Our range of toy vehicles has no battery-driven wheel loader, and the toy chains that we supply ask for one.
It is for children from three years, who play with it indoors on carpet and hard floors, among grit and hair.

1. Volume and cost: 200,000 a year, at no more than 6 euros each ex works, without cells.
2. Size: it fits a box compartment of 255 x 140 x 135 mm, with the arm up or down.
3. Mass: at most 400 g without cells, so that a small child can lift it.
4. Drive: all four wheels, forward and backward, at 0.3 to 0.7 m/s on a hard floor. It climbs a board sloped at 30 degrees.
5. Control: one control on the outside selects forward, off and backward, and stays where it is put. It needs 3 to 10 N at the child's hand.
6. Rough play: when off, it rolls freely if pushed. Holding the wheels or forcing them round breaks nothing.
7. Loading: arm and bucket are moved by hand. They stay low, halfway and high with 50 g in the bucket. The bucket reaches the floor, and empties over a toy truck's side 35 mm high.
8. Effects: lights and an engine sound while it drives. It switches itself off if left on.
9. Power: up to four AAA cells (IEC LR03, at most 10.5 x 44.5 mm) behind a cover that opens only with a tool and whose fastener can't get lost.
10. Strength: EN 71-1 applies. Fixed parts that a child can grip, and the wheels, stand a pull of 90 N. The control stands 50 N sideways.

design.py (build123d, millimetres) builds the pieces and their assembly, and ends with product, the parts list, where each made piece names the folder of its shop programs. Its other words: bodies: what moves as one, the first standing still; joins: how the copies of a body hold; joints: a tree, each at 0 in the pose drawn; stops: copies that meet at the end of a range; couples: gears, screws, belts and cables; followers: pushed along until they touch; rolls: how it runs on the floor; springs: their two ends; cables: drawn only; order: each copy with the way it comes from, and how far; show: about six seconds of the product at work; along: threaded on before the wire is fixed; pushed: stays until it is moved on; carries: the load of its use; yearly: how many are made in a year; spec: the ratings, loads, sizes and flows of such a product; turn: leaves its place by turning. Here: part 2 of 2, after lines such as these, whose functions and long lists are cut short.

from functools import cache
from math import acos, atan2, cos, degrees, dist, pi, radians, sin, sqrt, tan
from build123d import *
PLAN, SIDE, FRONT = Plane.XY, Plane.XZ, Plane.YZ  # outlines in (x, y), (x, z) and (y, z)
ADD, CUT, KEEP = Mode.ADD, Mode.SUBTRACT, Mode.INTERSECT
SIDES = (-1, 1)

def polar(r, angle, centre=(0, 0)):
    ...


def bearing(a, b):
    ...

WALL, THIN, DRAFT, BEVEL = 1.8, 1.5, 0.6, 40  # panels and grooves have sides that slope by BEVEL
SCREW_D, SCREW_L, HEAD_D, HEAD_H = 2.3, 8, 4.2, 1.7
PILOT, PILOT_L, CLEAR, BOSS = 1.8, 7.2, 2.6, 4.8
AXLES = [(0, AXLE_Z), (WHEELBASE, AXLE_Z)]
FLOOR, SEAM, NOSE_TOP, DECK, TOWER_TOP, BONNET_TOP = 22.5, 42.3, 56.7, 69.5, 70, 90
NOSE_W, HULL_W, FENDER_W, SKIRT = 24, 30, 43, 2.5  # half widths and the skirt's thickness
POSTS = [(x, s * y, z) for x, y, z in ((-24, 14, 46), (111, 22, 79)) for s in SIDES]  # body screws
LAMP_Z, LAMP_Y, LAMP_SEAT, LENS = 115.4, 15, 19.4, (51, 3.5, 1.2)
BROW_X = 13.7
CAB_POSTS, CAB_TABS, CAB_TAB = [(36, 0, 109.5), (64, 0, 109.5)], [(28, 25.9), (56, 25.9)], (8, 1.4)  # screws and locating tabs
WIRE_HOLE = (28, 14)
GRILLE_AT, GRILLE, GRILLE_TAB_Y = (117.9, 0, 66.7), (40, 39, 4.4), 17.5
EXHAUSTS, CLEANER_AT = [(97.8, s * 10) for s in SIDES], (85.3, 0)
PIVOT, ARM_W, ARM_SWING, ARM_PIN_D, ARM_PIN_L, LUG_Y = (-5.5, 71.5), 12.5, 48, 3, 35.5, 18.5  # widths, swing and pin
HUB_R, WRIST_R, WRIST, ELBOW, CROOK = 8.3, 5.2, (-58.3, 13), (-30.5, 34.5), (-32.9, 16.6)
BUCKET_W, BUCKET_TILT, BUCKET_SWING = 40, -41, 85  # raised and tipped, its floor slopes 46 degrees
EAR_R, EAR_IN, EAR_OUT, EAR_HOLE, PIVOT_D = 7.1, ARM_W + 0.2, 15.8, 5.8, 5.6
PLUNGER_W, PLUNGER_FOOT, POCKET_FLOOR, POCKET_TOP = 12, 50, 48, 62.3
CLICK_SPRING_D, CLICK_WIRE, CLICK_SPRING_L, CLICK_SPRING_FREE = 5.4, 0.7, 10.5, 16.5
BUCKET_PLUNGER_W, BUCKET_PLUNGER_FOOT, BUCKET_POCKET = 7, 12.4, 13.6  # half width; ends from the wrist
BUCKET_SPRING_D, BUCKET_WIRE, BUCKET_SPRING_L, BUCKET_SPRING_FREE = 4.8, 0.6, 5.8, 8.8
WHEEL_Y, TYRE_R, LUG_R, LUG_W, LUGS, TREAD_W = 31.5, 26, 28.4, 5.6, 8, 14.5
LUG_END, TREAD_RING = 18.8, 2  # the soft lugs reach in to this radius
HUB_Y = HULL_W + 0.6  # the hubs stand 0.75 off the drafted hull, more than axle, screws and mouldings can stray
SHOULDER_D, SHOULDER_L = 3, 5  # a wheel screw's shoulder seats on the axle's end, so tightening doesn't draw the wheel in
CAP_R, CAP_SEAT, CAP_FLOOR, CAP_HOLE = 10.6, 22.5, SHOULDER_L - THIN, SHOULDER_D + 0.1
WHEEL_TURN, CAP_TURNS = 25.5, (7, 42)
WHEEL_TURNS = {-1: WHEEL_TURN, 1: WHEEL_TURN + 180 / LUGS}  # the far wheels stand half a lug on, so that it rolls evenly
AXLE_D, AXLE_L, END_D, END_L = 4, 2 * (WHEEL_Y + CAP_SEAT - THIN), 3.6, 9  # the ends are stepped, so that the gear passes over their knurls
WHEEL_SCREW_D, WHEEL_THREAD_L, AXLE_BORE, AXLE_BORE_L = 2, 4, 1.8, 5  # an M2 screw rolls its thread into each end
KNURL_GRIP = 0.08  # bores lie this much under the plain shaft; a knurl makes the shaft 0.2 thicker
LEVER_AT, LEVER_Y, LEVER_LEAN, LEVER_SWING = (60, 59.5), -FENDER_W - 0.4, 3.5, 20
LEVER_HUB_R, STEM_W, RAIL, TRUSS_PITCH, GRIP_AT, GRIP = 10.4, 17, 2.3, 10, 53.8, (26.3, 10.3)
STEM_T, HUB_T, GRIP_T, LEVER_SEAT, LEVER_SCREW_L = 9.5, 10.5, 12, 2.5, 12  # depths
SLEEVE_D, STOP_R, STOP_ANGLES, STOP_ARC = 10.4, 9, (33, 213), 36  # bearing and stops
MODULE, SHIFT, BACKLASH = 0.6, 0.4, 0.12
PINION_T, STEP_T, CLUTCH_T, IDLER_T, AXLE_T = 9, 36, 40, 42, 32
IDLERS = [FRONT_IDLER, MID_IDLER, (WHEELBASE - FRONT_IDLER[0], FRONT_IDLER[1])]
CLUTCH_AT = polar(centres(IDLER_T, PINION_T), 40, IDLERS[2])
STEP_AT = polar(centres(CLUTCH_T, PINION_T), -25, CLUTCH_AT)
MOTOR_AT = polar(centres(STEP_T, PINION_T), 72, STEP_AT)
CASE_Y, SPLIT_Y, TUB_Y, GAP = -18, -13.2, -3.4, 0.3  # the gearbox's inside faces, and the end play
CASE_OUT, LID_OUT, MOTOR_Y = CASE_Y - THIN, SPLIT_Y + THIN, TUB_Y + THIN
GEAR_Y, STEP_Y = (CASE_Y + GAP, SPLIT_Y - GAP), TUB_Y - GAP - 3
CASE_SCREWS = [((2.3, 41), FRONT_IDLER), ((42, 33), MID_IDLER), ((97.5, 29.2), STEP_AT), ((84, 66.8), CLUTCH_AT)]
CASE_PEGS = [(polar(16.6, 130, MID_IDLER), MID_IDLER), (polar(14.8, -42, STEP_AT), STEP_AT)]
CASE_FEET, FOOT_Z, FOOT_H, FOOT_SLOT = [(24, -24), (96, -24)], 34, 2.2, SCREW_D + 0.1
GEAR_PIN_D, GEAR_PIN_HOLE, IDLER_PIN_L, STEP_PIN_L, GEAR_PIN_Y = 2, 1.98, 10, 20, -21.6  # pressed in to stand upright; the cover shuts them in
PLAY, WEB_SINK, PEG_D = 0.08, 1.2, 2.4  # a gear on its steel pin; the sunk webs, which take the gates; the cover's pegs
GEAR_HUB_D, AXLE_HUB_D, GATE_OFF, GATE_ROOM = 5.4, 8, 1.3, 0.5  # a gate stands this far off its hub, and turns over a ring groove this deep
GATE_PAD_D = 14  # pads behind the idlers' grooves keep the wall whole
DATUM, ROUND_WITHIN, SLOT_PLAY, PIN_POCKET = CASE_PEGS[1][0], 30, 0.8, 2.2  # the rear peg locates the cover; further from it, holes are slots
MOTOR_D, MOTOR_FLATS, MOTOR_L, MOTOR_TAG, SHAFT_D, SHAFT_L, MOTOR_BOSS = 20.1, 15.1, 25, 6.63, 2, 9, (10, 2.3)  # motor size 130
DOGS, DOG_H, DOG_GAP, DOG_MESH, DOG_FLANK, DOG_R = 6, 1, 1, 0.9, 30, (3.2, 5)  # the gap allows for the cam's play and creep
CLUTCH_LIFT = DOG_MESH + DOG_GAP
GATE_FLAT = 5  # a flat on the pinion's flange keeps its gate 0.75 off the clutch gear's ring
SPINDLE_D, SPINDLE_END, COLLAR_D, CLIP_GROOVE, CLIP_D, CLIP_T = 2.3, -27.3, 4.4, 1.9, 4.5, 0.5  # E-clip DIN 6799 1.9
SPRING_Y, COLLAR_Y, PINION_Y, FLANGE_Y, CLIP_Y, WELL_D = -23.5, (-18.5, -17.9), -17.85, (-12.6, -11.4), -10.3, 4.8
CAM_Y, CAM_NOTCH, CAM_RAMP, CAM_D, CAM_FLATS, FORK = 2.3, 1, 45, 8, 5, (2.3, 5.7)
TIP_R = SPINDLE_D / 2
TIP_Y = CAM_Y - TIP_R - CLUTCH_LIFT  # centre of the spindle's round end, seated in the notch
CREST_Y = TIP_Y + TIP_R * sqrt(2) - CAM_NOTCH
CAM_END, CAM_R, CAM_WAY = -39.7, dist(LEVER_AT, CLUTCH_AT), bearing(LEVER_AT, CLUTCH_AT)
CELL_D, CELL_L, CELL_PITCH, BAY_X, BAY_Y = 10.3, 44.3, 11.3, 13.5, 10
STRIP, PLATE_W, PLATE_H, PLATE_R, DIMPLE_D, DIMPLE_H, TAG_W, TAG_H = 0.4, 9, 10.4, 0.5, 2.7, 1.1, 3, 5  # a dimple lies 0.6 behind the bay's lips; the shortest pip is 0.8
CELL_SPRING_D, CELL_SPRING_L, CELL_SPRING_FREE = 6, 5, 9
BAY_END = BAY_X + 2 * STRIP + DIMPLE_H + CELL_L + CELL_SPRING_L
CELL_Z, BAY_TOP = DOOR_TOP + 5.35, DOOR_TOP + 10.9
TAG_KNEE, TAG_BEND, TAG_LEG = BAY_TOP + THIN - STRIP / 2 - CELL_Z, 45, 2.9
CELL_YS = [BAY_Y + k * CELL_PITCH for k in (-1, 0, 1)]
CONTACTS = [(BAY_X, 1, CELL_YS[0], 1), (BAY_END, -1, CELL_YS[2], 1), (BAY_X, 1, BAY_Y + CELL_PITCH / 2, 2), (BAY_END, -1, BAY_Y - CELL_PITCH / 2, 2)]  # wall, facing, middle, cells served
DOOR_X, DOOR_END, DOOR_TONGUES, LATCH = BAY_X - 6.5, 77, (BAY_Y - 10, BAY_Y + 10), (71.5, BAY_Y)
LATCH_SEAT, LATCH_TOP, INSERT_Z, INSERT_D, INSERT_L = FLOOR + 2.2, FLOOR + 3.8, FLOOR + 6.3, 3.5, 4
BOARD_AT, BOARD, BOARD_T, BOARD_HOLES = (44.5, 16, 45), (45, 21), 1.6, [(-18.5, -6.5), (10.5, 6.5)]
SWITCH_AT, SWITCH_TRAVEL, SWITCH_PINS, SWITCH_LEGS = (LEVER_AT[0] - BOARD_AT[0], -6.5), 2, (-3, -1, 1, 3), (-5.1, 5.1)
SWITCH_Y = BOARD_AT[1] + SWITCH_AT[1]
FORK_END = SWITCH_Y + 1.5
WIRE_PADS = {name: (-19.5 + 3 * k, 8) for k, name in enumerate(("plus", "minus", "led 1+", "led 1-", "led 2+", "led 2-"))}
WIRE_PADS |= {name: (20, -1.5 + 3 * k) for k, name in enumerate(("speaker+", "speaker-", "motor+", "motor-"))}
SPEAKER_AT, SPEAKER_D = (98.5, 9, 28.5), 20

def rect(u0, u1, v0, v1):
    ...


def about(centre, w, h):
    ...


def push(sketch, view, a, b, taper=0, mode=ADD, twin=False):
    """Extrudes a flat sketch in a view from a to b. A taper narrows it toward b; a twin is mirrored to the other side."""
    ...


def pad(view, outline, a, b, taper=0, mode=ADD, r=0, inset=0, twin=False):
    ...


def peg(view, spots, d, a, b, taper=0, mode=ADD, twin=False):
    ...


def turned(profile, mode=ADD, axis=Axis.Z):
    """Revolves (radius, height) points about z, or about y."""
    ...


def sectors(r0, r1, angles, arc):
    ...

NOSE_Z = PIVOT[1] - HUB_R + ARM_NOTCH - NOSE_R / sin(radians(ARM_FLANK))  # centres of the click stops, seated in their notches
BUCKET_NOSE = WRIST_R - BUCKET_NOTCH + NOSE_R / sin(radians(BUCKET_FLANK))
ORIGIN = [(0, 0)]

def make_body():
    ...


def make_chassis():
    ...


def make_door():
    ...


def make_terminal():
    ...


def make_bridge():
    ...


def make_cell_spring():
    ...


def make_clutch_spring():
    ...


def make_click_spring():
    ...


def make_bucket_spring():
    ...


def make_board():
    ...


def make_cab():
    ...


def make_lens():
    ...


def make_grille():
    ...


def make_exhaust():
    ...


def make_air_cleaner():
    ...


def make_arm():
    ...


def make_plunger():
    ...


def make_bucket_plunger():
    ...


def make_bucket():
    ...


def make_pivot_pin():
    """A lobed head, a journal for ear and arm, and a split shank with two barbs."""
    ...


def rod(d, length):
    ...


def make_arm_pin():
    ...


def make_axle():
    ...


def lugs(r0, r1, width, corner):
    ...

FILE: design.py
@cache
def make_wheel():
    hub, end = HUB_Y - WHEEL_Y, CAP_SEAT - THIN
    with BuildPart() as wheel:
        turned([(0, 0), (TYRE_R, 0), (TYRE_R - 0.16, TREAD_W), (18.3, 22.5), (CAP_R + 0.7, 25.5), (CAP_R + 0.2, 25), (CAP_R + 0.2, CAP_SEAT), (0, CAP_SEAT)])
        add(lugs(12, 22, LUG_W, 1.6))
        with BuildPart(mode=CUT):  # seats for the tread, with a seam to each side
            add(lugs(LUG_END, 32, LUG_W + 1, 0.3))
            turned([(0, 0), (32, 0), (32, TREAD_W - 0.7), (TYRE_R - 0.16, TREAD_W - 0.7), (LUG_END - 1, 22.3), (0, 22.3)], CUT)
        split(bisect_by=PLAN.offset(TREAD_RING))
        with BuildPart(mode=CUT):  # the hollow back, round a hub and four ribs
            turned([(3.7, 0), (TYRE_R - THIN, 0), (TYRE_R - THIN - 0.3, TREAD_W - 0.6), (17.4, 21), (CAP_R + 1.8, 23.4), (CAP_R + 1.7, end), (3.95, end)])
            for size in ((60, 1.3), (1.3, 60)):
                pad(PLAN, about((0, 0), *size), 25, TREAD_RING + 1, DRAFT, CUT)
        peg(PLAN, ORIGIN, 7.44, TREAD_RING, hub, DRAFT)  # takes a hard knock from the side to the hull; in running, its gear locates the axle
        peg(PLAN, ORIGIN, AXLE_D + 0.25, hub, end - END_L, 0.5, CUT)
        peg(PLAN, ORIGIN, END_D - KNURL_GRIP, end - END_L, end, mode=CUT)
        peg(PLAN, ORIGIN, CAP_HOLE, end, CAP_SEAT, mode=CUT)
    return wheel.part


@cache
def make_tread():
    """Eight soft lugs on a ring, moulded over the wheel."""
    with BuildPart() as tread:
        add(lugs(LUG_END, 32, LUG_W, 0.3))
        turned([(0, 0), (TYRE_R - 0.5, 0), (TYRE_R - 0.7, TREAD_W - 0.6), (17.5, 21.8), (0, 21.8)], CUT)
        turned(rect(TYRE_R - THIN, TYRE_R, 0, TREAD_RING))
        add(make_wheel(), mode=CUT)
    return tread.part


@cache
def make_hub_cap():
    with BuildPart() as cap:
        turned([(CAP_HOLE / 2, 0), (3.5, 0), (3.6, 5.6), (4.6, 5.6), (5.3, 4.6), (7, 4.4), (8.2, 2.2), (8.9, 1.8), (9, 0), (CAP_R, 0), (CAP_R - 0.1, 4), (8, 6.6),
                (6.4, 6.6), (5.7, 8), (2.4, 8), (2.3, CAP_FLOOR), (CAP_HOLE / 2, CAP_FLOOR)])
        with BuildSketch() as flutes:
            with PolarLocations(4.5, 16):
                Rectangle(2.4, 0.8)
        push(flutes.sketch, PLAN, 7.4, 9, mode=CUT)
        push(sectors(8.9, 12, range(45, 360, 90), 26), PLAN, 4.1, 9, mode=CUT)
        bolts = [polar(9, a + s * 17.5) for a in range(0, 360, 90) for s in SIDES]
        peg(PLAN, bolts, 2.4, 4.6, 9, mode=CUT)
        peg(PLAN, bolts, 1.4, 4.6, 5.6)
    return cap.part


def cam_end(grow=0):
    with BuildSketch() as end:
        Circle(CAM_D / 2 - 0.4 + grow)
        Rectangle(CAM_FLATS + 2 * grow, CAM_D, mode=KEEP)
    return end.sketch


@cache
def make_lever():
    inner, socket, end = STEM_W / 2 - RAIL, LEVER_Y - CAM_END, LEVER_Y - CASE_OUT + 0.1
    with BuildPart() as lever:
        pad(PLAN, rect(-STEM_W / 2, STEM_W / 2, 0, GRIP_AT), 0, STEM_T, 1)
        pad(PLAN, rect(-inner, inner, 0, GRIP_AT), STEM_T, 2.2, 1, CUT)
        nodes = [((-1) ** k * (inner + 0.4), (k + 1) * TRUSS_PITCH) for k in range(5)]
        with BuildSketch() as truss:
            for a, b in zip(nodes, nodes[1:]):
                with Locations(((a[0] + b[0]) / 2, (a[1] + b[1]) / 2)):
                    Rectangle(dist(a, b), RAIL - 0.2, rotation=bearing(a, b))
        push(truss.sketch, PLAN, 2.2, STEM_T - 2, DRAFT)
        with BuildPart() as grip:
            pad(PLAN, about((0, GRIP_AT), *GRIP), 0, GRIP_T, 1, r=3.5)
            fillet(grip.edges().group_by(Axis.Z)[-1], 1.4)
        pad(PLAN, about((0, GRIP_AT), *GRIP), 0, GRIP_T - 2, 1, CUT, r=1.7, inset=WALL)
        for s in SIDES:
            pad(PLAN, [(s * 9.5, GRIP_AT), (s * 5, GRIP_AT + 2.3), (s * 5, GRIP_AT - 2.3)], GRIP_T, GRIP_T - 0.5, BEVEL, CUT)
        with BuildPart() as hub:
            peg(PLAN, ORIGIN, 2 * LEVER_HUB_R, 0, HUB_T, 1)
            fillet(hub.edges().group_by(Axis.Z)[-1], 0.6)
        turned([(3.8, 4), (8.3, 4), (8.4, HUB_T), (0, HUB_T), (0, 7), (3.7, 7)], CUT)
        push(sectors(5.5, 8.2, (138, 318), 82), PLAN, 4, 0, DRAFT, CUT)
        peg(PLAN, ORIGIN, SLEEVE_D, 0, end, DRAFT)  # ends on the gear case and takes the clutch spring's thrust
        push(sectors(0, STOP_R, STOP_ANGLES, STOP_ARC), PLAN, 0, -2.9)
        peg(PLAN, ORIGIN, CAM_D - 0.15, end, socket - 6, DRAFT, CUT)
        push(cam_end(0.03), PLAN, socket - 6, socket, DRAFT, CUT)  # the screw draws these tapered flats home
        peg(PLAN, ORIGIN, 5.3, 7, LEVER_SEAT, 1, CUT)
        peg(PLAN, ORIGIN, CLEAR, LEVER_SEAT, socket, mode=CUT)
    return lever.part

# Gearbox; every axis lies along y

def teeth(count, y0, y1):
    """Involute teeth of 20 degrees, one of them on +x; pinions are shifted outward."""
    shift = SHIFT * (count == PINION_T)
    pitch = MODULE * count / 2
    base, root, tip = pitch * cos(radians(20)), pitch + MODULE * (shift - 1.25), pitch + MODULE * (1 + 0.7 * shift)
    involute = lambda r: tan(acos(base / r)) - acos(base / r)
    half = lambda r: degrees((MODULE * (pi / 2 + 2 * shift * tan(radians(20))) - BACKLASH / 2) / (2 * pitch) + involute(pitch) - involute(max(r, base)))
    foot = max(base, root)
    with BuildSketch() as tooth:
        with BuildLine():
            low, high = [ThreePointArc(*[polar(r, s * half(r)) for r in (foot, (foot + tip) / 2, tip)]) for s in SIDES]
            RadiusArc(low @ 1, high @ 1, -tip)
            Polyline(low @ 0, (0, 0), high @ 0)
        make_face()
    with BuildSketch() as outline:
        Circle(root)
        with PolarLocations(0, count):
            add(tooth.sketch)
    push(outline.sketch, SIDE, y0, y1)


def web(r0, r1, y0, y1):
    turned(rect(r0, r1, y0, y1), CUT, Axis.Y)


def dogs(y, way, phase):
    """Face teeth with radial flanks. They ride over each other at 44 to 75 N mm, if the wheels are forced; the motor stalls at 35."""
    for k in range(DOGS):
        middle = [polar(r, phase + k * 360 / DOGS + a) for r, a in zip(DOG_R + DOG_R[::-1], (-12, -12, 12, 12))]
        pad(SIDE, middle, y, y + way * DOG_H, DOG_FLANK, inset=(DOG_MESH / 2 - DOG_H) * tan(radians(DOG_FLANK)))


def plain_gear(count, bore, hub):
    with BuildPart() as gear:
        teeth(count, *GEAR_Y)
        for y, way in zip(GEAR_Y, (1, -1)):
            web(hub / 2, MODULE * count / 2 - 2.4, y, y + way * WEB_SINK)
        peg(SIDE, ORIGIN, bore, *GEAR_Y, mode=CUT)
    return gear.part


@cache
def make_idler():
    return plain_gear(IDLER_T, GEAR_PIN_D + PLAY, GEAR_HUB_D)


@cache
def make_axle_gear():
    return plain_gear(AXLE_T, AXLE_D - KNURL_GRIP, AXLE_HUB_D)


@cache
def make_pinion():
    with BuildPart() as pinion:
        teeth(PINION_T, STEP_Y - 2, TUB_Y - GAP)
        peg(SIDE, ORIGIN, SHAFT_D - 0.04, SPLIT_Y, TUB_Y, mode=CUT)  # the usual fit on a 130 motor; it slips at 20 times the stall torque
    return pinion.part


@cache
def make_step_gear():
    with BuildPart() as gear:
        teeth(STEP_T, STEP_Y, TUB_Y - GAP)
        web(GEAR_HUB_D / 2, MODULE * STEP_T / 2 - 2.4, TUB_Y - GAP - WEB_SINK, TUB_Y)
        teeth(PINION_T, STEP_Y, SPLIT_Y + GAP)
        peg(SIDE, ORIGIN, GEAR_PIN_D + PLAY, SPLIT_Y, TUB_Y, mode=CUT)
    return gear.part


@cache
def make_clutch_gear():
    floor, back = FLANGE_Y[1] + 2 * DOG_H + DOG_GAP, STEP_Y - GAP
    with BuildPart() as gear:
        teeth(CLUTCH_T, back, back - 3.6)
        web(7.2, MODULE * CLUTCH_T / 2 - 2.4, back - 3.6, floor)
        peg(SIDE, ORIGIN, 14.4, floor, SPLIT_Y, 1)  # this ring lies behind the idler and keeps the gear in place
        peg(SIDE, ORIGIN, 11.6, SPLIT_Y, floor, 1, CUT)
        dogs(floor, -1, 180 / DOGS)
        turned([(0, back), (3.3, back), (2.2, back + 1.5), (2.1, TUB_Y - 0.05), (0, TUB_Y - 0.05)], axis=Axis.Y)
        peg(SIDE, ORIGIN, CLIP_D + 0.5, floor, floor + 0.7, mode=CUT)
        peg(SIDE, ORIGIN, SPINDLE_D + PLAY, SPLIT_Y, TUB_Y, mode=CUT)
    return gear.part


@cache
def make_clutch_pinion():
    with BuildPart() as pinion:
        teeth(PINION_T, FLANGE_Y[0], PINION_Y)
        peg(SIDE, ORIGIN, 11, *FLANGE_Y)
        peg(SIDE, ORIGIN, CLIP_D, FLANGE_Y[1], CLIP_Y - 0.05)
        dogs(FLANGE_Y[1], 1, 0)
        split(bisect_by=PLAN.offset(GATE_FLAT), keep=Keep.BOTTOM)
        peg(SIDE, ORIGIN, SPINDLE_D + PLAY, PINION_Y, CLIP_Y, mode=CUT)
    return pinion.part


def spindle_shank():
    """From its point, round the collar, to where the round end begins."""
    return [(0, SPINDLE_END), (TIP_R - 0.3, SPINDLE_END), (TIP_R, SPINDLE_END + 0.3), (TIP_R, COLLAR_Y[0]), *[(COLLAR_D / 2, y) for y in COLLAR_Y], (TIP_R, COLLAR_Y[1]), (TIP_R, TIP_Y)]


def make_clutch_spindle():
    with BuildPart() as spindle:
        turned(spindle_shank() + [(0, TIP_Y)])
        with Locations((0, 0, TIP_Y)):
            Sphere(TIP_R)
        turned(rect(CLIP_GROOVE / 2, TIP_R + 1, CLIP_Y, CLIP_Y + CLIP_T + 0.05), CUT)
    return spindle.part


TRAIN = [(at, AXLE_T) for at in AXLES] + [(at, IDLER_T) for at in IDLERS]
TUB = [(CLUTCH_AT, CLUTCH_T), (STEP_AT, STEP_T), (MOTOR_AT, 31)]


def lobes(gears, wall, y0, y1, mode=ADD):
    for at, count in gears:
        peg(SIDE, [at], MODULE * (count + 2) + 1.3 + 2 * wall, y0, y1, DRAFT, mode)


def slotted(spots, d):
    """Round near the rear peg; further off, slots that point at it, so that case and cover may shrink differently."""
    with BuildSketch() as face:
        for at in spots:
            with Locations(at):
                if dist(at, DATUM) < ROUND_WITHIN:
                    Circle(d / 2)
                else:
                    SlotOverall(d + SLOT_PLAY, d, rotation=bearing(at, DATUM))
    return face.sketch


def bore(spots, d, mouth, end):
    """A hole with a lead-in, for what has to find it as the gearbox is closed."""
    push(slotted(spots, d), SIDE, mouth, end, mode=CUT)
    push(slotted(spots, d + 0.8), SIDE, mouth, mouth + 0.5, 45, CUT)


def gate_grooves(spots, hub, y, way):
    """Room for the gears' gates, round the lands that their hubs run on."""
    with BuildSketch() as rings:
        with Locations(*spots):
            Circle(hub / 2 + 2 * GATE_OFF)
            Circle(hub / 2, mode=CUT)
    push(rings.sketch, SIDE, y, y + way * GATE_ROOM, mode=CUT)


def gearbox_flange(y):
    lobes(TRAIN + TUB, THIN, SPLIT_Y, y)
    peg(SIDE, [LEVER_AT], CAM_D + 4, SPLIT_Y, y, DRAFT)
    for at, near in CASE_SCREWS + CASE_PEGS:
        way = bearing(at, near)
        peg(SIDE, [at], BOSS + 0.2, SPLIT_Y, y, DRAFT)
        pad(SIDE, [polar(r, way + a, at) for r, a in ((2.3, -90), (5, -35), (5, 35), (2.3, 90))], SPLIT_Y, y, DRAFT)


@cache
def make_gear_case():
    with BuildPart() as case:
        gearbox_flange(CASE_OUT)
        peg(SIDE, IDLERS, GATE_PAD_D, CASE_OUT, CASE_OUT - GATE_ROOM)
        lobes(TRAIN + TUB, 0, SPLIT_Y, CASE_Y, CUT)
        gate_grooves(IDLERS, GEAR_HUB_D, CASE_Y, -1)  # as in the cover, so that these gears go in either way up
        gate_grooves(AXLES, AXLE_HUB_D, CASE_Y, -1)
        peg(SIDE, [STEP_AT], 5.2, CASE_Y, SPLIT_Y, 1)
        peg(SIDE, IDLERS + [STEP_AT], 4.6, CASE_OUT, GEAR_PIN_Y - 1, 1)
        peg(SIDE, [at for at, _ in CASE_SCREWS], 4.6, CASE_OUT, CASE_OUT - 2, 1)
        peg(SIDE, AXLES, AXLE_D + 3, CASE_OUT, CASE_OUT - THIN, 1)
        peg(SIDE, [CLUTCH_AT], WELL_D + 2 * THIN, CASE_OUT, SPRING_Y - THIN, DRAFT)
        peg(SIDE, [CLUTCH_AT], 5.5, SPRING_Y - THIN, SPINDLE_END + 0.5, DRAFT)
        peg(SIDE, [CLUTCH_AT], 12, CASE_OUT, CASE_OUT - 1, 30)
        peg(SIDE, [CLUTCH_AT], 9.6, CASE_Y, CASE_Y - 1, 50, CUT)  # clears the pinion, and leads spring and spindle into the well
        peg(SIDE, [CLUTCH_AT], WELL_D, CASE_Y, SPRING_Y, DRAFT, CUT)
        peg(SIDE, [CLUTCH_AT], SPINDLE_D + PLAY, SPRING_Y, SPINDLE_END, mode=CUT)
        for x, y in CASE_FEET:
            pad(SIDE, rect(x - 4, x + 4, FOOT_Z - 0.05, FOOT_Z + FOOT_H + 0.05), CASE_OUT, y - 3, DRAFT)
            peg(PLAN, [(x, y)], FOOT_SLOT, FOOT_Z - 1, FOOT_Z + 3, mode=CUT)
            pad(PLAN, [(x - FOOT_SLOT / 2, y), (x + FOOT_SLOT / 2, y), (x + 1.3, y - 4), (x - 1.3, y - 4)], FOOT_Z - 1, FOOT_Z + 3, mode=CUT)
        peg(SIDE, IDLERS + [STEP_AT], GEAR_PIN_HOLE, SPLIT_Y, GEAR_PIN_Y, mode=CUT)
        push(slotted([at for at, _ in CASE_PEGS], PEG_D + 0.14), SIDE, SPLIT_Y, CASE_OUT + 1.2, DRAFT, CUT)
        peg(SIDE, AXLES, AXLE_D + 0.2, SPLIT_Y, SPRING_Y, mode=CUT)
        peg(SIDE, [at for at, _ in CASE_SCREWS], PILOT + 0.08, SPLIT_Y, SPLIT_Y - PILOT_L, DRAFT, CUT)
        peg(SIDE, [LEVER_AT], CAM_D, SPLIT_Y, CASE_OUT, DRAFT, CUT)
    return case.part


def motor_outline(grow=0):
    with BuildSketch() as outline:
        Circle(MOTOR_D / 2 + grow)
        Rectangle(30, MOTOR_FLATS + 2 * grow, mode=KEEP)
    return outline.sketch


@cache
def make_gear_cover():
    with BuildPart() as cover:
        gearbox_flange(LID_OUT)
        peg(SIDE, IDLERS, GATE_PAD_D, LID_OUT, LID_OUT + GATE_ROOM)
        lobes(TUB, THIN, SPLIT_Y, MOTOR_Y)
        peg(SIDE, [LEVER_AT], CAM_D + 3.6, LID_OUT, CAM_Y - GAP, DRAFT)
        for idler in IDLERS[1:]:  # ribs that brace the cam's bearing
            way = bearing(LEVER_AT, idler)
            pad(SIDE, [polar(THIN / 2, way + a, at) for at, a in ((LEVER_AT, 90), (LEVER_AT, -90), (idler, -90), (idler, 90))], LID_OUT, TUB_Y, DRAFT)
        lobes(TUB, 0, SPLIT_Y, TUB_Y, CUT)
        peg(SIDE, [CLUTCH_AT], 5.5, MOTOR_Y, MOTOR_Y + 0.8)
        peg(SIDE, [at for at, _ in CASE_PEGS], PEG_D, SPLIT_Y, SPLIT_Y - 2, DRAFT)
        peg(SIDE, [at for at, _ in CASE_PEGS], PEG_D - 0.05, SPLIT_Y - 2, SPLIT_Y - 3, 25)
        push(Pos(*MOTOR_AT) * motor_outline(THIN + 0.1), SIDE, MOTOR_Y, MOTOR_Y + 11, DRAFT)
        push(Pos(*MOTOR_AT) * motor_outline(0.12), SIDE, MOTOR_Y + 11, MOTOR_Y, DRAFT, CUT)
        peg(SIDE, [MOTOR_AT], 8.2, TUB_Y, MOTOR_Y, mode=CUT)
        peg(SIDE, IDLERS, 4.6, LID_OUT, LID_OUT + THIN)
        peg(SIDE, AXLES, AXLE_D + 3, LID_OUT, LID_OUT + THIN)
        peg(SIDE, [STEP_AT], 4.6, MOTOR_Y, MOTOR_Y + 2.2)
        gate_grooves(IDLERS, GEAR_HUB_D, SPLIT_Y, 1)
        gate_grooves(AXLES, AXLE_HUB_D, SPLIT_Y, 1)
        gate_grooves([STEP_AT], GEAR_HUB_D, TUB_Y, 1)
        bore(IDLERS, PIN_POCKET, SPLIT_Y, GEAR_PIN_Y + IDLER_PIN_L + 0.2)
        bore([STEP_AT], PIN_POCKET, TUB_Y, GEAR_PIN_Y + STEP_PIN_L + 0.2)
        bore(AXLES, AXLE_D + 0.2, SPLIT_Y, TUB_Y)
        peg(SIDE, [CLUTCH_AT], SPINDLE_D + PLAY, TUB_Y, CAM_Y, mode=CUT)
        push(slotted([at for at, _ in CASE_SCREWS], CLEAR), SIDE, SPLIT_Y, LID_OUT, mode=CUT)
        peg(SIDE, [LEVER_AT], CAM_D + 0.25, CAM_Y, SPLIT_Y, DRAFT, CUT)
    return cover.part


@cache
def make_cam():
    """The lever's shaft, with the face cam that opens the clutch and the fork that moves the switch."""
    shoulder, end = CAM_END + 6.2, FORK_END
    foot = CAM_R * sin(radians(LEVER_SWING)) - TIP_R * tan(radians(CAM_RAMP / 2))  # in gear the spindle sits here, and holds the lever on its stop
    with BuildPart() as cam:
        peg(SIDE, ORIGIN, CAM_D, CAM_Y, shoulder, DRAFT)
        peg(SIDE, ORIGIN, CAM_D, CAM_Y, end, DRAFT)
        push(Rot(0, 0, LEVER_LEAN) * cam_end(), SIDE, shoulder, CAM_END, DRAFT)
        chamfer(cam.edges().group_by(Axis.Y)[0], 0.5)
        push(sectors(0, CAM_R + 2.7, [CAM_WAY], 2 * LEVER_SWING + 6), SIDE, CAM_Y, CAM_Y + 2.2)  # swings clear of a battery contact's tag
        peg(SIDE, ORIGIN, 15.6, CAM_Y, CAM_Y + 2.2)
        rib = [polar(r, CAM_WAY + a) for r, a in ((3, -20), (CAM_R, -3), (CAM_R, 3), (3, 20))]  # backs the notch against the clutch spring
        pad(SIDE, rib, CAM_Y + 2.2, end, DRAFT)
        with BuildPart(mode=Mode.PRIVATE) as crest:  # two ramps, and the notch for neutral between them
            half = [(CAM_Y, foot), (CAM_Y - 1.4, foot - 1.4 / tan(radians(CAM_RAMP))), (CREST_Y, CAM_NOTCH + 0.55), (CREST_Y, CAM_NOTCH)]
            pad(FRONT, half + [(CREST_Y + CAM_NOTCH, 0)] + [(y, -z) for y, z in reversed(half)], CAM_R - 2.6, CAM_R + 1.9)
        add(crest.part, rotation=(0, -CAM_WAY, 0))
        for s in SIDES:  # the fork stops 0.2 short of the switch's travel, which the switch's own detent finishes
            peg(SIDE, [(s * FORK[0], -FORK[1])], 2.1, CAM_Y + 2.2, end, DRAFT)
            pad(SIDE, [(s * 1.7, -2.5), (s * 3.3, -1.5), (s * 3.2, -FORK[1]), (s * 1.7, -FORK[1])], CAM_Y + 2.2, end, DRAFT)
        peg(SIDE, ORIGIN, 4.6, end, CAM_END + PILOT_L + 1, DRAFT, CUT)
        peg(SIDE, ORIGIN, PILOT, CAM_END, CAM_END + PILOT_L + 1, mode=CUT)
    return cam.part


# Bought parts

def make_screw(length=SCREW_L, d=SCREW_D):
    with BuildPart() as screw:
        turned([(0, -length), (0.7, -length), (d / 2, 1 - length), (d / 2, 0), (HEAD_D / 2, 0), (HEAD_D / 2, 0.9), (1.5, HEAD_H), (0, HEAD_H)])
        pad(PLAN, [polar(1.25, a) for a in (30, 150, 270)], 0.5, HEAD_H, mode=CUT)
    return screw.part


def make_wheel_screw():
    with BuildPart() as screw:
        add(make_screw(SHOULDER_L + WHEEL_THREAD_L, WHEEL_SCREW_D))
        peg(PLAN, ORIGIN, SHOULDER_D, 0, -SHOULDER_L)
    return screw.part


def make_door_screw():
    with BuildPart() as screw:
        turned([(0, -8), (1.25, -8), (1.25, -4), (0.9, -4), (0.9, 0), (2.5, 0), (2.5, 0.9), (1.5, 2.1), (0, 2.1)])
        for size in ((2.6, 0.6), (0.6, 2.6)):
            pad(PLAN, about((0, 0), *size), 0.9, 2.1, mode=CUT)
    return screw.part


def make_clip():
    with BuildPart() as clip:
        turned(rect(CLIP_GROOVE / 2, CLIP_D / 2, 0, CLIP_T))
        pad(PLAN, [(0, -0.8), (CLIP_D / 2, -0.9), (CLIP_D / 2, 0.9), (0, 0.8)], 0, CLIP_T, mode=CUT)
    return clip.part


def make_insert():
    with BuildPart() as insert:
        turned(rect(1.25, INSERT_D / 2, -INSERT_L, 0))
    return insert.part


def make_motor():
    with BuildPart() as motor:
        push(motor_outline(), PLAN, 0, 5 - MOTOR_L)
        fillet(motor.edges().group_by(Axis.Z)[-1], 0.9)
        push(motor_outline(-0.5), PLAN, 5 - MOTOR_L, -MOTOR_L)
        peg(PLAN, ORIGIN, 6.1, 0, 1.6)
        peg(PLAN, ORIGIN, MOTOR_BOSS[0], -MOTOR_L, -MOTOR_L - MOTOR_BOSS[1])
        peg(PLAN, ORIGIN, SHAFT_D + 0.04, 1.6, -2.6, mode=CUT)
        for s in SIDES:
            pad(PLAN, about((s * MOTOR_TAG, 0), 0.4, 2), -MOTOR_L, -MOTOR_L - 3)
    return motor.part


def make_motor_shaft():
    with BuildPart() as shaft:
        peg(PLAN, ORIGIN, SHAFT_D, -2.5, SHAFT_L)
        chamfer(shaft.edges().group_by(Axis.Z)[-1], 0.2)
    return shaft.part


def make_switch():
    with BuildPart() as switch:
        pad(PLAN, about((0, 0), 10.6, 4.4), 0, 4.5)
        pad(PLAN, about((0, 0), 2.2 + 2 * SWITCH_TRAVEL, 1.7), 3.5, 4.5, mode=CUT)
        for xs, size in ((SWITCH_PINS, (0.6, 0.4)), (SWITCH_LEGS, (0.3, 1.1))):
            for x in xs:
                pad(PLAN, about((x, 0), *size), 0, -3.2)
    return switch.part


def make_switch_knob():
    with BuildPart() as knob:
        pad(PLAN, about((-SWITCH_TRAVEL, 0), 2, 1.5), 3.55, 8.5)
    return knob.part


def make_speaker():
    with BuildPart() as speaker:
        turned([(0, 1.2), (3.5, 1.8), (8.3, 0.5), (8.3, 0), (SPEAKER_D / 2, 0), (SPEAKER_D / 2, 1.1), (8.6, 1.1), (8, 2.6), (5, 2.6), (5, 4), (0, 4)])
        peg(PLAN, [(s * 1.3, 6.4) for s in SIDES], 1.6, 2.6, 3.2)
    return speaker.part


def make_led():
    with BuildPart() as led:
        turned([(0, 0), (1.9, 0), (1.9, 1), (1.5, 1), (1.5, 5.15), (0, 5.15)])
        fillet(led.edges().group_by(Axis.Z)[-1], 1.45)
        for s in SIDES:
            pad(PLAN, about((s * 1.25, 0), 0.5, 0.5), 0, -4)
    return led.part


def make_cell():
    with BuildPart() as cell:
        peg(PLAN, ORIGIN, CELL_D, 0, CELL_L - 1.2)
        chamfer(cell.edges().filter_by(GeomType.CIRCLE), 0.4)
        peg(PLAN, ORIGIN, 3.7, CELL_L - 1.2, CELL_L)
    return cell.part


# Places

def xyz(at, y=0):
    return [at[0], y, at[1]]


def shaft(at, turn=0, y=0):
    return Pos(*xyz(at, y)) * Rot(0, -turn, 0)


def facing(at, y, way, turn=0):
    """A piece whose z points along y, to the side `way`."""
    return shaft(at, turn, y) * Rot(-90 * way, 0, 0)


def along(x, y, z, way):
    """A piece whose z points along x, with its y upward."""
    return Location(Plane((x, y, z), x_dir=(0, way, 0), z_dir=(way, 0, 0)))


def meshing(turn, at, count, other, other_count):
    way = bearing(at, other)
    return way + 180 + 180 / other_count - (turn - way) * count / other_count


STEP_TURN = meshing(0, MOTOR_AT, PINION_T, STEP_AT, STEP_T)
CLUTCH_TURN = meshing(STEP_TURN, STEP_AT, PINION_T, CLUTCH_AT, CLUTCH_T)
IDLER_TURNS = [meshing(CLUTCH_TURN, CLUTCH_AT, PINION_T, IDLERS[2], IDLER_T)]
for k in (2, 1):
    IDLER_TURNS.insert(0, meshing(IDLER_TURNS[0], IDLERS[k], IDLER_T, IDLERS[k - 1], IDLER_T))
AXLE_TURNS = [meshing(IDLER_TURNS[k], IDLERS[k], IDLER_T, at, AXLE_T) for k, at in zip((0, 2), AXLES)]
BUCKET_AT = PIVOT[0] + WRIST[0], PIVOT[1] + WRIST[1]
BUCKET = shaft(BUCKET_AT, BUCKET_TILT)
CLICK = BUCKET * Rot(0, 90, 0)  # z runs out of the bucket's pocket, to the wrist
CORNERS = [(k, s) for k in (0, 1) for s in SIDES]
CELL_SEATS = [(BAY_END - STRIP, CELL_YS[0], -1), (BAY_X + STRIP, CELL_YS[1], 1), (BAY_END - STRIP, CELL_YS[2], -1)]
SWITCH = Pos(LEVER_AT[0], SWITCH_Y, BOARD_AT[2] + BOARD_T)
DOWN = Rot(180, 0, 0)

if __name__ == "__main__":
    screw = make_screw()
    assembly = Compound(children=[
        Location() * make_chassis(),  # Chassis-1
        Location() * make_body(),  # Body-1
        *[Pos(x, y, z - FOOT_H) * DOWN * screw for x, y, z in POSTS],  # Body screw
        Location() * make_cab(),  # Cab-1
        *[Pos(x, y, z - FOOT_H) * DOWN * screw for x, y, z in CAB_POSTS],  # Cab screw

        Pos(BROW_X, 0, LAMP_Z) * make_lens(),  # Lens-1
        *[along(LAMP_SEAT + 1, s * LAMP_Y, LAMP_Z, -1) * make_led() for s in SIDES],  # LED
        Pos(*GRILLE_AT) * make_grille(),  # Grille-1
        *[Pos(*at, BONNET_TOP) * make_exhaust() for at in EXHAUSTS],  # Exhaust
        Pos(*CLEANER_AT, BONNET_TOP) * make_air_cleaner(),  # Air cleaner-1
        *[Pos(*at, BONNET_TOP - WALL) * DOWN * screw for at in EXHAUSTS + [CLEANER_AT]],  # Trim screw
        shaft(PIVOT) * make_arm(),  # Arm-1
        facing(PIVOT, LUG_Y, -1) * make_arm_pin(),  # Arm pin-1
        Pos(PIVOT[0], 0, NOSE_Z) * make_plunger(),  # Plunger-1
        Pos(PIVOT[0], 0, POCKET_FLOOR) * make_click_spring(),  # Click spring-1
        BUCKET * make_bucket(),  # Bucket-1
        CLICK * Pos(0, 0, -BUCKET_NOSE) * make_bucket_plunger(),  # Bucket plunger-1
        CLICK * Pos(0, 0, -BUCKET_POCKET) * make_bucket_spring(),  # Bucket spring-1
        *[facing(BUCKET_AT, s * (EAR_OUT + 0.1), s) * make_pivot_pin() for s in SIDES],  # Pivot pin
        facing(LEVER_AT, LEVER_Y, -1, LEVER_LEAN) * make_lever(),  # Lever-1
        facing(LEVER_AT, LEVER_Y - LEVER_SEAT, -1) * make_screw(LEVER_SCREW_L),  # Lever screw-1
        shaft(LEVER_AT) * make_cam(),  # Cam-1
        *[facing(at, -AXLE_L / 2, 1) * make_axle() for at in AXLES],  # Axle
        *[facing(AXLES[k], s * WHEEL_Y, s, WHEEL_TURNS[s]) * make_wheel() for k, s in CORNERS],  # Wheel
        *[facing(AXLES[k], s * WHEEL_Y, s, WHEEL_TURNS[s]) * make_tread() for k, s in CORNERS],  # Tread
        *[facing(AXLES[k], s * (WHEEL_Y + CAP_SEAT), s, CAP_TURNS[k]) * make_hub_cap() for k, s in CORNERS],  # Hub cap
        *[facing(AXLES[k], s * (WHEEL_Y + CAP_SEAT + CAP_FLOOR), s, 70) * make_wheel_screw() for k, s in CORNERS],  # Wheel screw
        Location() * make_gear_case(),  # Gear case-1
        Location() * make_gear_cover(),  # Gear cover-1
        *[facing(at, LID_OUT, 1) * screw for at, _ in CASE_SCREWS],  # Case screw
        *[Pos(*at, FOOT_Z + FOOT_H) * screw for at in CASE_FEET],  # Foot screw
        *[shaft(at, turn) * make_axle_gear() for at, turn in zip(AXLES, AXLE_TURNS)],  # Axle gear
        *[shaft(at, turn) * make_idler() for at, turn in zip(IDLERS, IDLER_TURNS)],  # Idler
        *[facing(at, GEAR_PIN_Y, 1) * rod(GEAR_PIN_D, IDLER_PIN_L) for at in IDLERS],  # Idler pin
        facing(CLUTCH_AT, 0, 1) * make_clutch_spindle(),  # Clutch spindle-1
        facing(CLUTCH_AT, CLIP_Y, 1) * make_clip(),  # Clip-1
        shaft(CLUTCH_AT, CLUTCH_TURN) * make_clutch_pinion(),  # Clutch pinion-1
        shaft(CLUTCH_AT, CLUTCH_TURN) * make_clutch_gear(),  # Clutch gear-1
        facing(CLUTCH_AT, SPRING_Y, 1) * make_clutch_spring(),  # Clutch spring-1
        shaft(STEP_AT, STEP_TURN) * make_step_gear(),  # Step gear-1
        facing(STEP_AT, GEAR_PIN_Y, 1) * rod(GEAR_PIN_D, STEP_PIN_L),  # Step pin-1
        shaft(MOTOR_AT) * make_pinion(),  # Pinion-1
        facing(MOTOR_AT, MOTOR_Y, -1) * make_motor(),  # Motor-1
        facing(MOTOR_AT, MOTOR_Y, -1) * make_motor_shaft(),  # Motor shaft-1
        Pos(*BOARD_AT) * make_board(),  # Board-1
        *[Pos(*BOARD_AT) * Pos(*at, BOARD_T) * screw for at in BOARD_HOLES],  # Board screw
        SWITCH * make_switch(),  # Switch-1
        SWITCH * Pos(SWITCH_TRAVEL, 0) * make_switch_knob(),  # Switch knob-1
        Pos(*SPEAKER_AT) * make_speaker(),  # Speaker-1
        *[along(x, y, CELL_Z, way) * make_terminal() for x, way, y, _ in CONTACTS[:2]],  # Terminal
        *[along(x, y, CELL_Z, way) * make_bridge() for x, way, y, _ in CONTACTS[2:]],  # Bridge
        *[along(x, y, CELL_Z, way) * make_cell_spring() for x, y, way in CELL_SEATS],  # Cell spring
        *[along(x + way * CELL_SPRING_L, y, CELL_Z, way) * make_cell() for x, y, way in CELL_SEATS],  # Cell
        Location() * make_door(),  # Door-1
        Pos(*LATCH, LATCH_SEAT) * DOWN * make_door_screw(),  # Door screw-1
        Pos(*LATCH, INSERT_Z + INSERT_L) * make_insert(),  # Insert-1
    ])


def copies(name, count):
    return [f"{name}-{k + 1}" for k in range(count)]


def made(material, finish, *names, **more):
    return {name: {"folder": name.lower().replace(" ", "_"), "material": material, "finish": finish, **more} for name in names}


def hinge(name, at, y, on="frame", **more):
    return {"name": name, "type": "hinge", "on": on, "moves": name, "at": xyz(at, y), "axis": [0, -1, 0], **more}


def geared(follows, drive, ratio, *between):
    return {"follows": follows, "drive": drive, "ratio": ratio, "between": between}


def put(names, way, travel):
    return {"put": [names] if isinstance(names, str) else names, "from": way, "travel": travel}


def tapping(length):
    return {"bought": f"thread-forming screw {SCREW_D} x {length}, triangular recess", "material": "steel", "finish": "nickel", "grams": 0.15 + length / 40,
            "threads": [{"male": True, "d": SCREW_D, "pitch": -1, "from": [0, 0, 0], "to": [0, 0, -length]}]}


def in_bucket(depth):
    return xyz(polar(-depth, BUCKET_TILT, BUCKET_AT))


def wire(colour, pad_name, *points):
    x, y = WIRE_PADS[pad_name]
    start = [BOARD_AT[0] + x, BOARD_AT[1] + y, BOARD_AT[2] + BOARD_T], UP
    return {"d": 1, "finish": f"{colour} plastic", "through": [["frame", *point] for point in (start, *points)]}


UP, BELOW, NEAR, FAR, AHEAD, BEHIND = [0, 0, 1], [0, 0, -1], [0, -1, 0], [0, 1, 0], [-1, 0, 0], [1, 0, 0]
YELLOW, BLACK, DARK, WHITE = "#ffb400 plastic", "#1c1c1c plastic", "#464b46 plastic", "#eeeae0 plastic"
MOTOR = {"bought": "small brushed DC motor 130, 6 V, 12500 rpm", "material": "steel", "finish": "zinc steel"}
SLIDE_SWITCH = {"bought": "slide switch SP3T, 3 positions, 10.6 x 4.4, 2 mm travel, lever 4"}
IN_GEAR, MID_Y, RATIO = {"lever": LEVER_SWING}, sum(GEAR_Y) / 2, STEP_T * CLUTCH_T * AXLE_T / PINION_T**3
TAG_Z, TAG_X = polar(TAG_LEG, -TAG_BEND, (CELL_Z + TAG_KNEE + STRIP, 0))
TERMINAL_Y = MOTOR_Y + MOTOR_L + 2

product = {
    "name": "Toy wheel loader",
    "yearly": 200000,
    "pieces": {
        **made("ABS", YELLOW, "Chassis", "Body", "Door", "Arm", "Pivot pin", "Hub cap"),
        **made("ABS", BLACK, "Cab", "Grille"),
        **made("ABS", DARK, "Bucket", "Exhaust", "Air cleaner"),
        **made("ABS", "#bdb9bb plastic", "Lever"),
        **made("PP", "#262424 plastic", "Wheel"),
        **made("TPE", "#262424 plastic", "Tread"),
        **made("PC", "clear", "Lens"),
        **made("acetal (POM)", WHITE, "Gear case", "Gear cover", "Cam", "Idler", "Pinion", "Clutch gear", "Plunger", "Bucket plunger"),
        **made("PA6", WHITE, "Axle gear", "Step gear", "Clutch pinion"),
        **made("cold-heading steel C10C", "zinc steel", "Axle", "Arm pin", "Clutch spindle"),
        **made("steel DC01", "nickel", "Terminal", "Bridge", set=True),
        **made("spring steel", "nickel", "Clutch spring", "Cell spring", "Click spring", "Bucket spring"),
        **made("FR4", "green", "Board"),
        **{f"{role} screw": tapping(SCREW_L) for role in ("Body", "Cab", "Trim", "Case", "Foot", "Board")},
        "Lever screw": tapping(LEVER_SCREW_L),
        "Wheel screw": {"bought": f"thread-rolling shoulder screw {SHOULDER_D} x {SHOULDER_L}, M{WHEEL_SCREW_D}, triangular recess", "material": "steel", "finish": "nickel", "grams": 0.5,
                        "threads": [{"male": True, "d": WHEEL_SCREW_D, "pitch": -0.4, "from": [0, 0, -SHOULDER_L], "to": [0, 0, -SHOULDER_L - WHEEL_THREAD_L]}]},
        "Clip": {"bought": "DIN6799 1.9"},
        "Door screw": {"bought": "captive pan head screw M2.5 x 8, necked", "material": "steel", "finish": "nickel", "grams": 0.4,
                       "threads": [{"male": True, "d": 2.5, "pitch": 0.45, "from": [0, 0, -4], "to": [0, 0, -8]}]},
        "Insert": {"bought": "INSERT M2.5x4"},
        "Idler pin": {"bought": "ISO2338 2x10"},
        "Step pin": {"bought": "ISO2338 2x20"},
        "Motor": MOTOR | {"grams": 16.6},
        "Motor shaft": MOTOR | {"grams": 0.3},
        "Switch": SLIDE_SWITCH | {"material": "zinc steel", "finish": "zinc steel", "grams": 0.46},
        "Switch knob": SLIDE_SWITCH | {"material": "pom", "finish": BLACK, "grams": 0.04},
        "Speaker": {"bought": "film-cone toy speaker 20 x 4, 32 ohm, 0.25 W", "material": "zinc steel", "finish": "zinc steel", "grams": 2.6},
        "LED": {"bought": "LED 3"},
        "Cell": {"bought": "CELL AAA"},
    },
    "bodies": {
        "frame": ["Chassis-1"],
        "arm": ["Arm-1", *copies("Pivot pin", 2)],
        "bucket": ["Bucket-1", "Bucket spring-1"],
        "plunger": ["Plunger-1"],
        "bucket plunger": ["Bucket plunger-1"],
        "lever": ["Lever-1", "Cam-1", "Lever screw-1"],
        "switch": ["Switch knob-1"],
        "motor": ["Motor shaft-1", "Pinion-1"],
        "step gear": ["Step gear-1"],
        "clutch gear": ["Clutch gear-1"],
        "clutch": ["Clutch spindle-1", "Clip-1"],
        "clutch pinion": ["Clutch pinion-1"],
        **{f"{name} idler": [f"Idler-{k + 1}"] for k, name in enumerate(("front", "middle", "rear"))},
        **{f"{name} axle": [f"Axle-{k}", f"Axle gear-{k}", *[f"{piece}-{2 * k - j}" for piece in ("Wheel", "Tread", "Hub cap", "Wheel screw") for j in (0, 1)]]
           for k, name in ((1, "front"), (2, "rear"))},
    },
    "joins": [
        ["Grille-1", "Body-1", "glue"], ["Air cleaner-1", "Body-1", "glue"], ["Lens-1", "Cab-1", "glue"], ["Arm pin-1", "Body-1", "press"],
        ["Pinion-1", "Motor shaft-1", "press"], ["Switch-1", "Board-1", "solder"], ["Speaker-1", "Chassis-1", "glue"],
        ["Insert-1", "Chassis-1", "press"],  # knurled and set hot
        *[[led, "Cab-1", "glue"] for led in copies("LED", 2)],
        *[[pin, "Arm-1", "snap"] for pin in copies("Pivot pin", 2)],
        *[[pin, "Gear case-1", "press"] for pin in copies("Idler pin", 3) + ["Step pin-1"]],
        *[[f"Tread-{k + 1}", f"Wheel-{k + 1}", "overmould"] for k in range(4)],
        *[[f"Axle gear-{k}", f"Axle-{k}", "press"] for k in (1, 2)],
        *[[f"Wheel-{k + 1}", f"Axle-{k // 2 + 1}", "press"] for k in range(4)],
        *[[plate, "Chassis-1", "stake"] for plate in copies("Terminal", 2) + copies("Bridge", 2)],  # tags bent over
        *[[spring, plate, "solder"] for spring, plate in zip(copies("Cell spring", 3), ("Bridge-2", "Bridge-1", "Terminal-2"))],
    ],
    "joints": [
        hinge("arm", PIVOT, 0, range=[0, ARM_SWING], holds_by=["Plunger-1", "Arm-1"]),
        {"name": "plunger", "type": "slide", "on": "frame", "moves": "plunger", "at": [PIVOT[0], 0, NOSE_TOP], "axis": BELOW, "range": [0, PLUNGER_FOOT - POCKET_FLOOR - 0.5]},
        hinge("bucket", BUCKET_AT, 0, "arm", range=[0, BUCKET_SWING], holds_by=["Bucket plunger-1", "Arm-1"]),
        {"name": "bucket plunger", "type": "slide", "on": "bucket", "moves": "bucket plunger", "at": in_bucket(BUCKET_PLUNGER_FOOT - 3), "axis": xyz(polar(-1, BUCKET_TILT)),
         "range": [0, BUCKET_POCKET - BUCKET_PLUNGER_FOOT - 0.5]},
        hinge("lever", LEVER_AT, -FENDER_W / 2, range=[-LEVER_SWING, LEVER_SWING], holds_by=["Clutch spindle-1", "Cam-1"]),
        {"name": "switch", "type": "slide", "on": "frame", "moves": "switch", "at": [LEVER_AT[0], SWITCH_Y, BOARD_AT[2] + 6], "axis": BEHIND, "range": [-SWITCH_TRAVEL, SWITCH_TRAVEL]},
        hinge("motor", MOTOR_AT, MOTOR_Y, after=IN_GEAR),  # it also runs, backward, with the lever at the other stop
        hinge("step gear", STEP_AT, STEP_Y),
        hinge("clutch gear", CLUTCH_AT, STEP_Y),
        {"name": "clutch", "type": "slide", "on": "frame", "moves": "clutch", "at": xyz(CLUTCH_AT, MID_Y), "axis": NEAR, "range": [-CLUTCH_LIFT, 0.6]},
        hinge("clutch pinion", CLUTCH_AT, MID_Y, "clutch"),
        *[hinge(f"{name} idler", at, MID_Y) for name, at in zip(("front", "middle", "rear"), IDLERS)],
        *[hinge(f"{name} axle", at, 0) for name, at in zip(("front", "rear"), AXLES)],
    ],
    "stops": [
        *[{"joint": "arm", "at": end, "between": ["Arm-1", "Body-1"]} for end in (0, ARM_SWING)],
        *[{"joint": "bucket", "at": end, "between": ["Bucket-1", "Arm-1"]} for end in (0, BUCKET_SWING)],
        *[{"joint": "lever", "at": s * LEVER_SWING, "between": ["Lever-1", "Body-1"]} for s in SIDES],
    ],
    "couples": [
        geared("step gear", "motor", -PINION_T / STEP_T, "Step gear-1", "Pinion-1"),
        geared("clutch gear", "step gear", -PINION_T / CLUTCH_T, "Clutch gear-1", "Step gear-1"),
        geared("clutch pinion", "clutch gear", 1, "Clutch pinion-1", "Clutch gear-1"),  # only in gear; in neutral the cam holds the dogs apart
        geared("rear idler", "clutch pinion", -PINION_T / IDLER_T, "Idler-3", "Clutch pinion-1"),
        geared("rear axle", "rear idler", -IDLER_T / AXLE_T, "Axle gear-2", "Idler-3"),
        geared("middle idler", "rear idler", -1, "Idler-2", "Idler-3"),
        geared("front idler", "middle idler", -1, "Idler-1", "Idler-2"),
        geared("front axle", "front idler", -IDLER_T / AXLE_T, "Axle gear-1", "Idler-1"),
    ],
    "followers": [
        {"joint": "clutch", "between": ["Clutch spindle-1", "Cam-1"], "toward": -1},
        {"joint": "switch", "between": ["Switch knob-1", "Cam-1"], "pushed": True},
        {"joint": "plunger", "between": ["Plunger-1", "Arm-1"], "toward": -1},
        {"joint": "bucket plunger", "between": ["Bucket plunger-1", "Arm-1"], "toward": -1},
    ],
    "rolls": {"along": AHEAD, "wheels": [[f"{('front', 'rear')[k // 2]} axle", f"Tread-{k + 1}"] for k in range(4)], "driven_by": "rear axle"},
    "springs": [
        {"copy": "Clutch spring-1", "from": ["frame", xyz(CLUTCH_AT, SPRING_Y)], "to": ["clutch", xyz(CLUTCH_AT, COLLAR_Y[0])]},
        {"copy": "Bucket spring-1", "from": ["bucket", in_bucket(BUCKET_POCKET)], "to": ["bucket plunger", in_bucket(BUCKET_POCKET - BUCKET_SPRING_L)]},
        {"copy": "Click spring-1", "from": ["frame", [PIVOT[0], 0, POCKET_FLOOR]], "to": ["plunger", [PIVOT[0], 0, POCKET_FLOOR + CLICK_SPRING_L]]},
    ],
    "cables": [
        wire("red", "plus", ([BAY_X + 3, 10, 46], NEAR), ([BAY_X + TAG_X, CELL_YS[0], TAG_Z], BELOW)),
        wire("black", "minus", ([36, 27, 48.5], BEHIND), ([56, 27.2, 43], BEHIND), ([BAY_END - TAG_X, CELL_YS[2], TAG_Z], BELOW)),
        *[wire(colour, f"motor{pole}", ([88, 26.5, 64 - s], BEHIND), ([MOTOR_AT[0] - s * MOTOR_TAG, TERMINAL_Y, MOTOR_AT[1]], BELOW))
          for colour, pole, s in (("red", "+", 1), ("black", "-", -1))],
        *[wire("yellow", f"speaker{pole}", ([76, 15 + s, 43], [1, 0, -1]), ([SPEAKER_AT[0] + s * 1.3, SPEAKER_AT[1] + 6.4, SPEAKER_AT[2] + 3.2], BELOW))
          for pole, s in (("+", -1), ("-", 1))],
        *[wire(colour, f"led {k}{pole}", ([WIRE_HOLE[0] + s, WIRE_HOLE[1] + 1.2 * j, DECK], UP), ([LAMP_SEAT + 4.5, s * LAMP_Y + 1.25 * j, LAMP_Z], AHEAD))
          for k, s in ((1, -1), (2, 1)) for colour, pole, j in (("white", "+", 1), ("blue", "-", -1))],
    ],
    "order": [
        {"put": ["Chassis-1"]},
        put("Insert-1", UP, 10),
        put("Speaker-1", UP, 30),
        *[step for name, plate, springs, way in (("front bridge", "Bridge-1", "Cell spring-2", BEHIND), ("rear bridge", "Bridge-2", "Cell spring-1", AHEAD), ("minus terminal", "Terminal-2", "Cell spring-3", AHEAD))
          for step in ({"group": name, "steps": [{"put": [plate]}, put(springs, way, 5)]}, put(f"@{name}", BELOW, 22))],
        put("Terminal-1", BELOW, 22),
        {"group": "board", "steps": [{"put": ["Board-1"]}, put(["Switch-1", "Switch knob-1"], UP, 8)]},
        put("@board", UP, 30),

        {"group": "gearbox", "steps": [
            {"put": ["Gear case-1"]},
            put(copies("Idler pin", 3) + ["Step pin-1", "Clutch spring-1"], FAR, 15),
            *[step for k in (1, 2) for step in ({"group": f"axle {k}", "steps": [{"put": [f"Axle-{k}"]}, put(f"Axle gear-{k}", NEAR, 45)]}, put(f"@axle {k}", FAR, 45))],
            {"group": "clutch", "steps": [{"put": ["Clutch spindle-1"]}, put("Clutch pinion-1", FAR, 22), put("Clip-1", AHEAD, 8)]},
            *[put(name, FAR, 22) for name in copies("Idler", 3) + ["@clutch", "Clutch gear-1", "Step gear-1"]],
            put("Gear cover-1", FAR, 75),
            put(copies("Case screw", 4), FAR, 25),
            {"group": "motor", "steps": [{"put": ["Motor-1", "Motor shaft-1"]}, put("Pinion-1", NEAR, 10)]},
            put("@motor", FAR, 22),
            put("Cam-1", FAR, 45)]},
        put("@gearbox", UP, 70),
        put(copies("Foot screw", 2) + copies("Board screw", 2), UP, 40),
        {"group": "top", "steps": [
            {"put": ["Body-1"]},
            put(copies("Exhaust", 2) + ["Air cleaner-1"], UP, 10),
            put(copies("Trim screw", 3), BELOW, 70),
            put("Grille-1", BEHIND, 8),
            {"group": "cab", "steps": [{"put": ["Cab-1"]}, put("Lens-1", AHEAD, 5), *[{"put": [led], "path": [[12, 0, 0], [0, 0, -55]]} for led in copies("LED", 2)]]},
            put("@cab", UP, 50),
            put(copies("Cab screw", 2), BELOW, 90),
            put("Click spring-1", UP, 30),
            put("Plunger-1", UP, 30),
            {"group": "loader", "steps": [
                {"put": ["Bucket-1"]},
                *[put(name, xyz(polar(1, BUCKET_TILT)), 25) for name in ("Bucket spring-1", "Bucket plunger-1", "Arm-1")],
                put("Pivot pin-1", NEAR, 20),
                put("Pivot pin-2", FAR, 20)]},
            put("@loader", UP, 30),
            put("Arm pin-1", FAR, 50)]},
        put("@top", UP, 70),
        put(copies("Body screw", 4), BELOW, 60),
        *[step for k, way in enumerate((NEAR, FAR) * 2, 1) for step in (
            {"group": f"wheel {k}", "steps": [{"put": [f"Wheel-{k}"]}, put(f"Tread-{k}", way, 30)]},  # moulded on
            *[put(name, way, 30) for name in (f"@wheel {k}", f"Hub cap-{k}", f"Wheel screw-{k}")])],
        put("Lever-1", NEAR, 35),
        put("Lever screw-1", NEAR, 20),
        put(copies("Cell", 3), BELOW, 20),
        {"put": ["Door-1"], "turn": {"at": [DOOR_X, BAY_Y, FLOOR], "axis": FAR, "angle": 10}, "path": [[2.3, 0, -0.3], [0, 0, -15]]},
        put("Door screw-1", BELOW, 12),
    ],
    "show": [
        {"move": {"arm": ARM_SWING}, "seconds": 0.8},
        {"move": {"lever": LEVER_SWING}, "light": True, "seconds": 0.4},
        {"move": {"motor": 200 * RATIO}, "seconds": 1.4, "steady": True},
        {"move": {"lever": 0, "arm": 0}, "seconds": 0.8},
        {"move": {"lever": -LEVER_SWING}, "seconds": 0.4},
        {"move": {"motor": 0}, "seconds": 1.4, "steady": True},
        {"move": {"lever": 0, "bucket": BUCKET_SWING}, "light": False, "seconds": 0.7},
        {"move": {"bucket": 0}, "seconds": 0.5},
    ],
    "carries": [{"on": ["Bucket-1"], "newtons": 0.5}],
    "spec": {"size": [228, 124, 119], "grams": 335, "volts": 4.5, "loads": [
        {"on": "Lever-1", "newtons": 50, "way": NEAR, "at": xyz(polar(GRIP_AT, 90 + LEVER_LEAN, LEVER_AT), LEVER_Y - GRIP_T / 2)},  # a child's pull from the side
        {"on": "Cab-1", "newtons": 90, "way": UP},  # the pull test for toys
        {"on": "Wheel-1", "newtons": 90, "way": NEAR},
    ]},
}
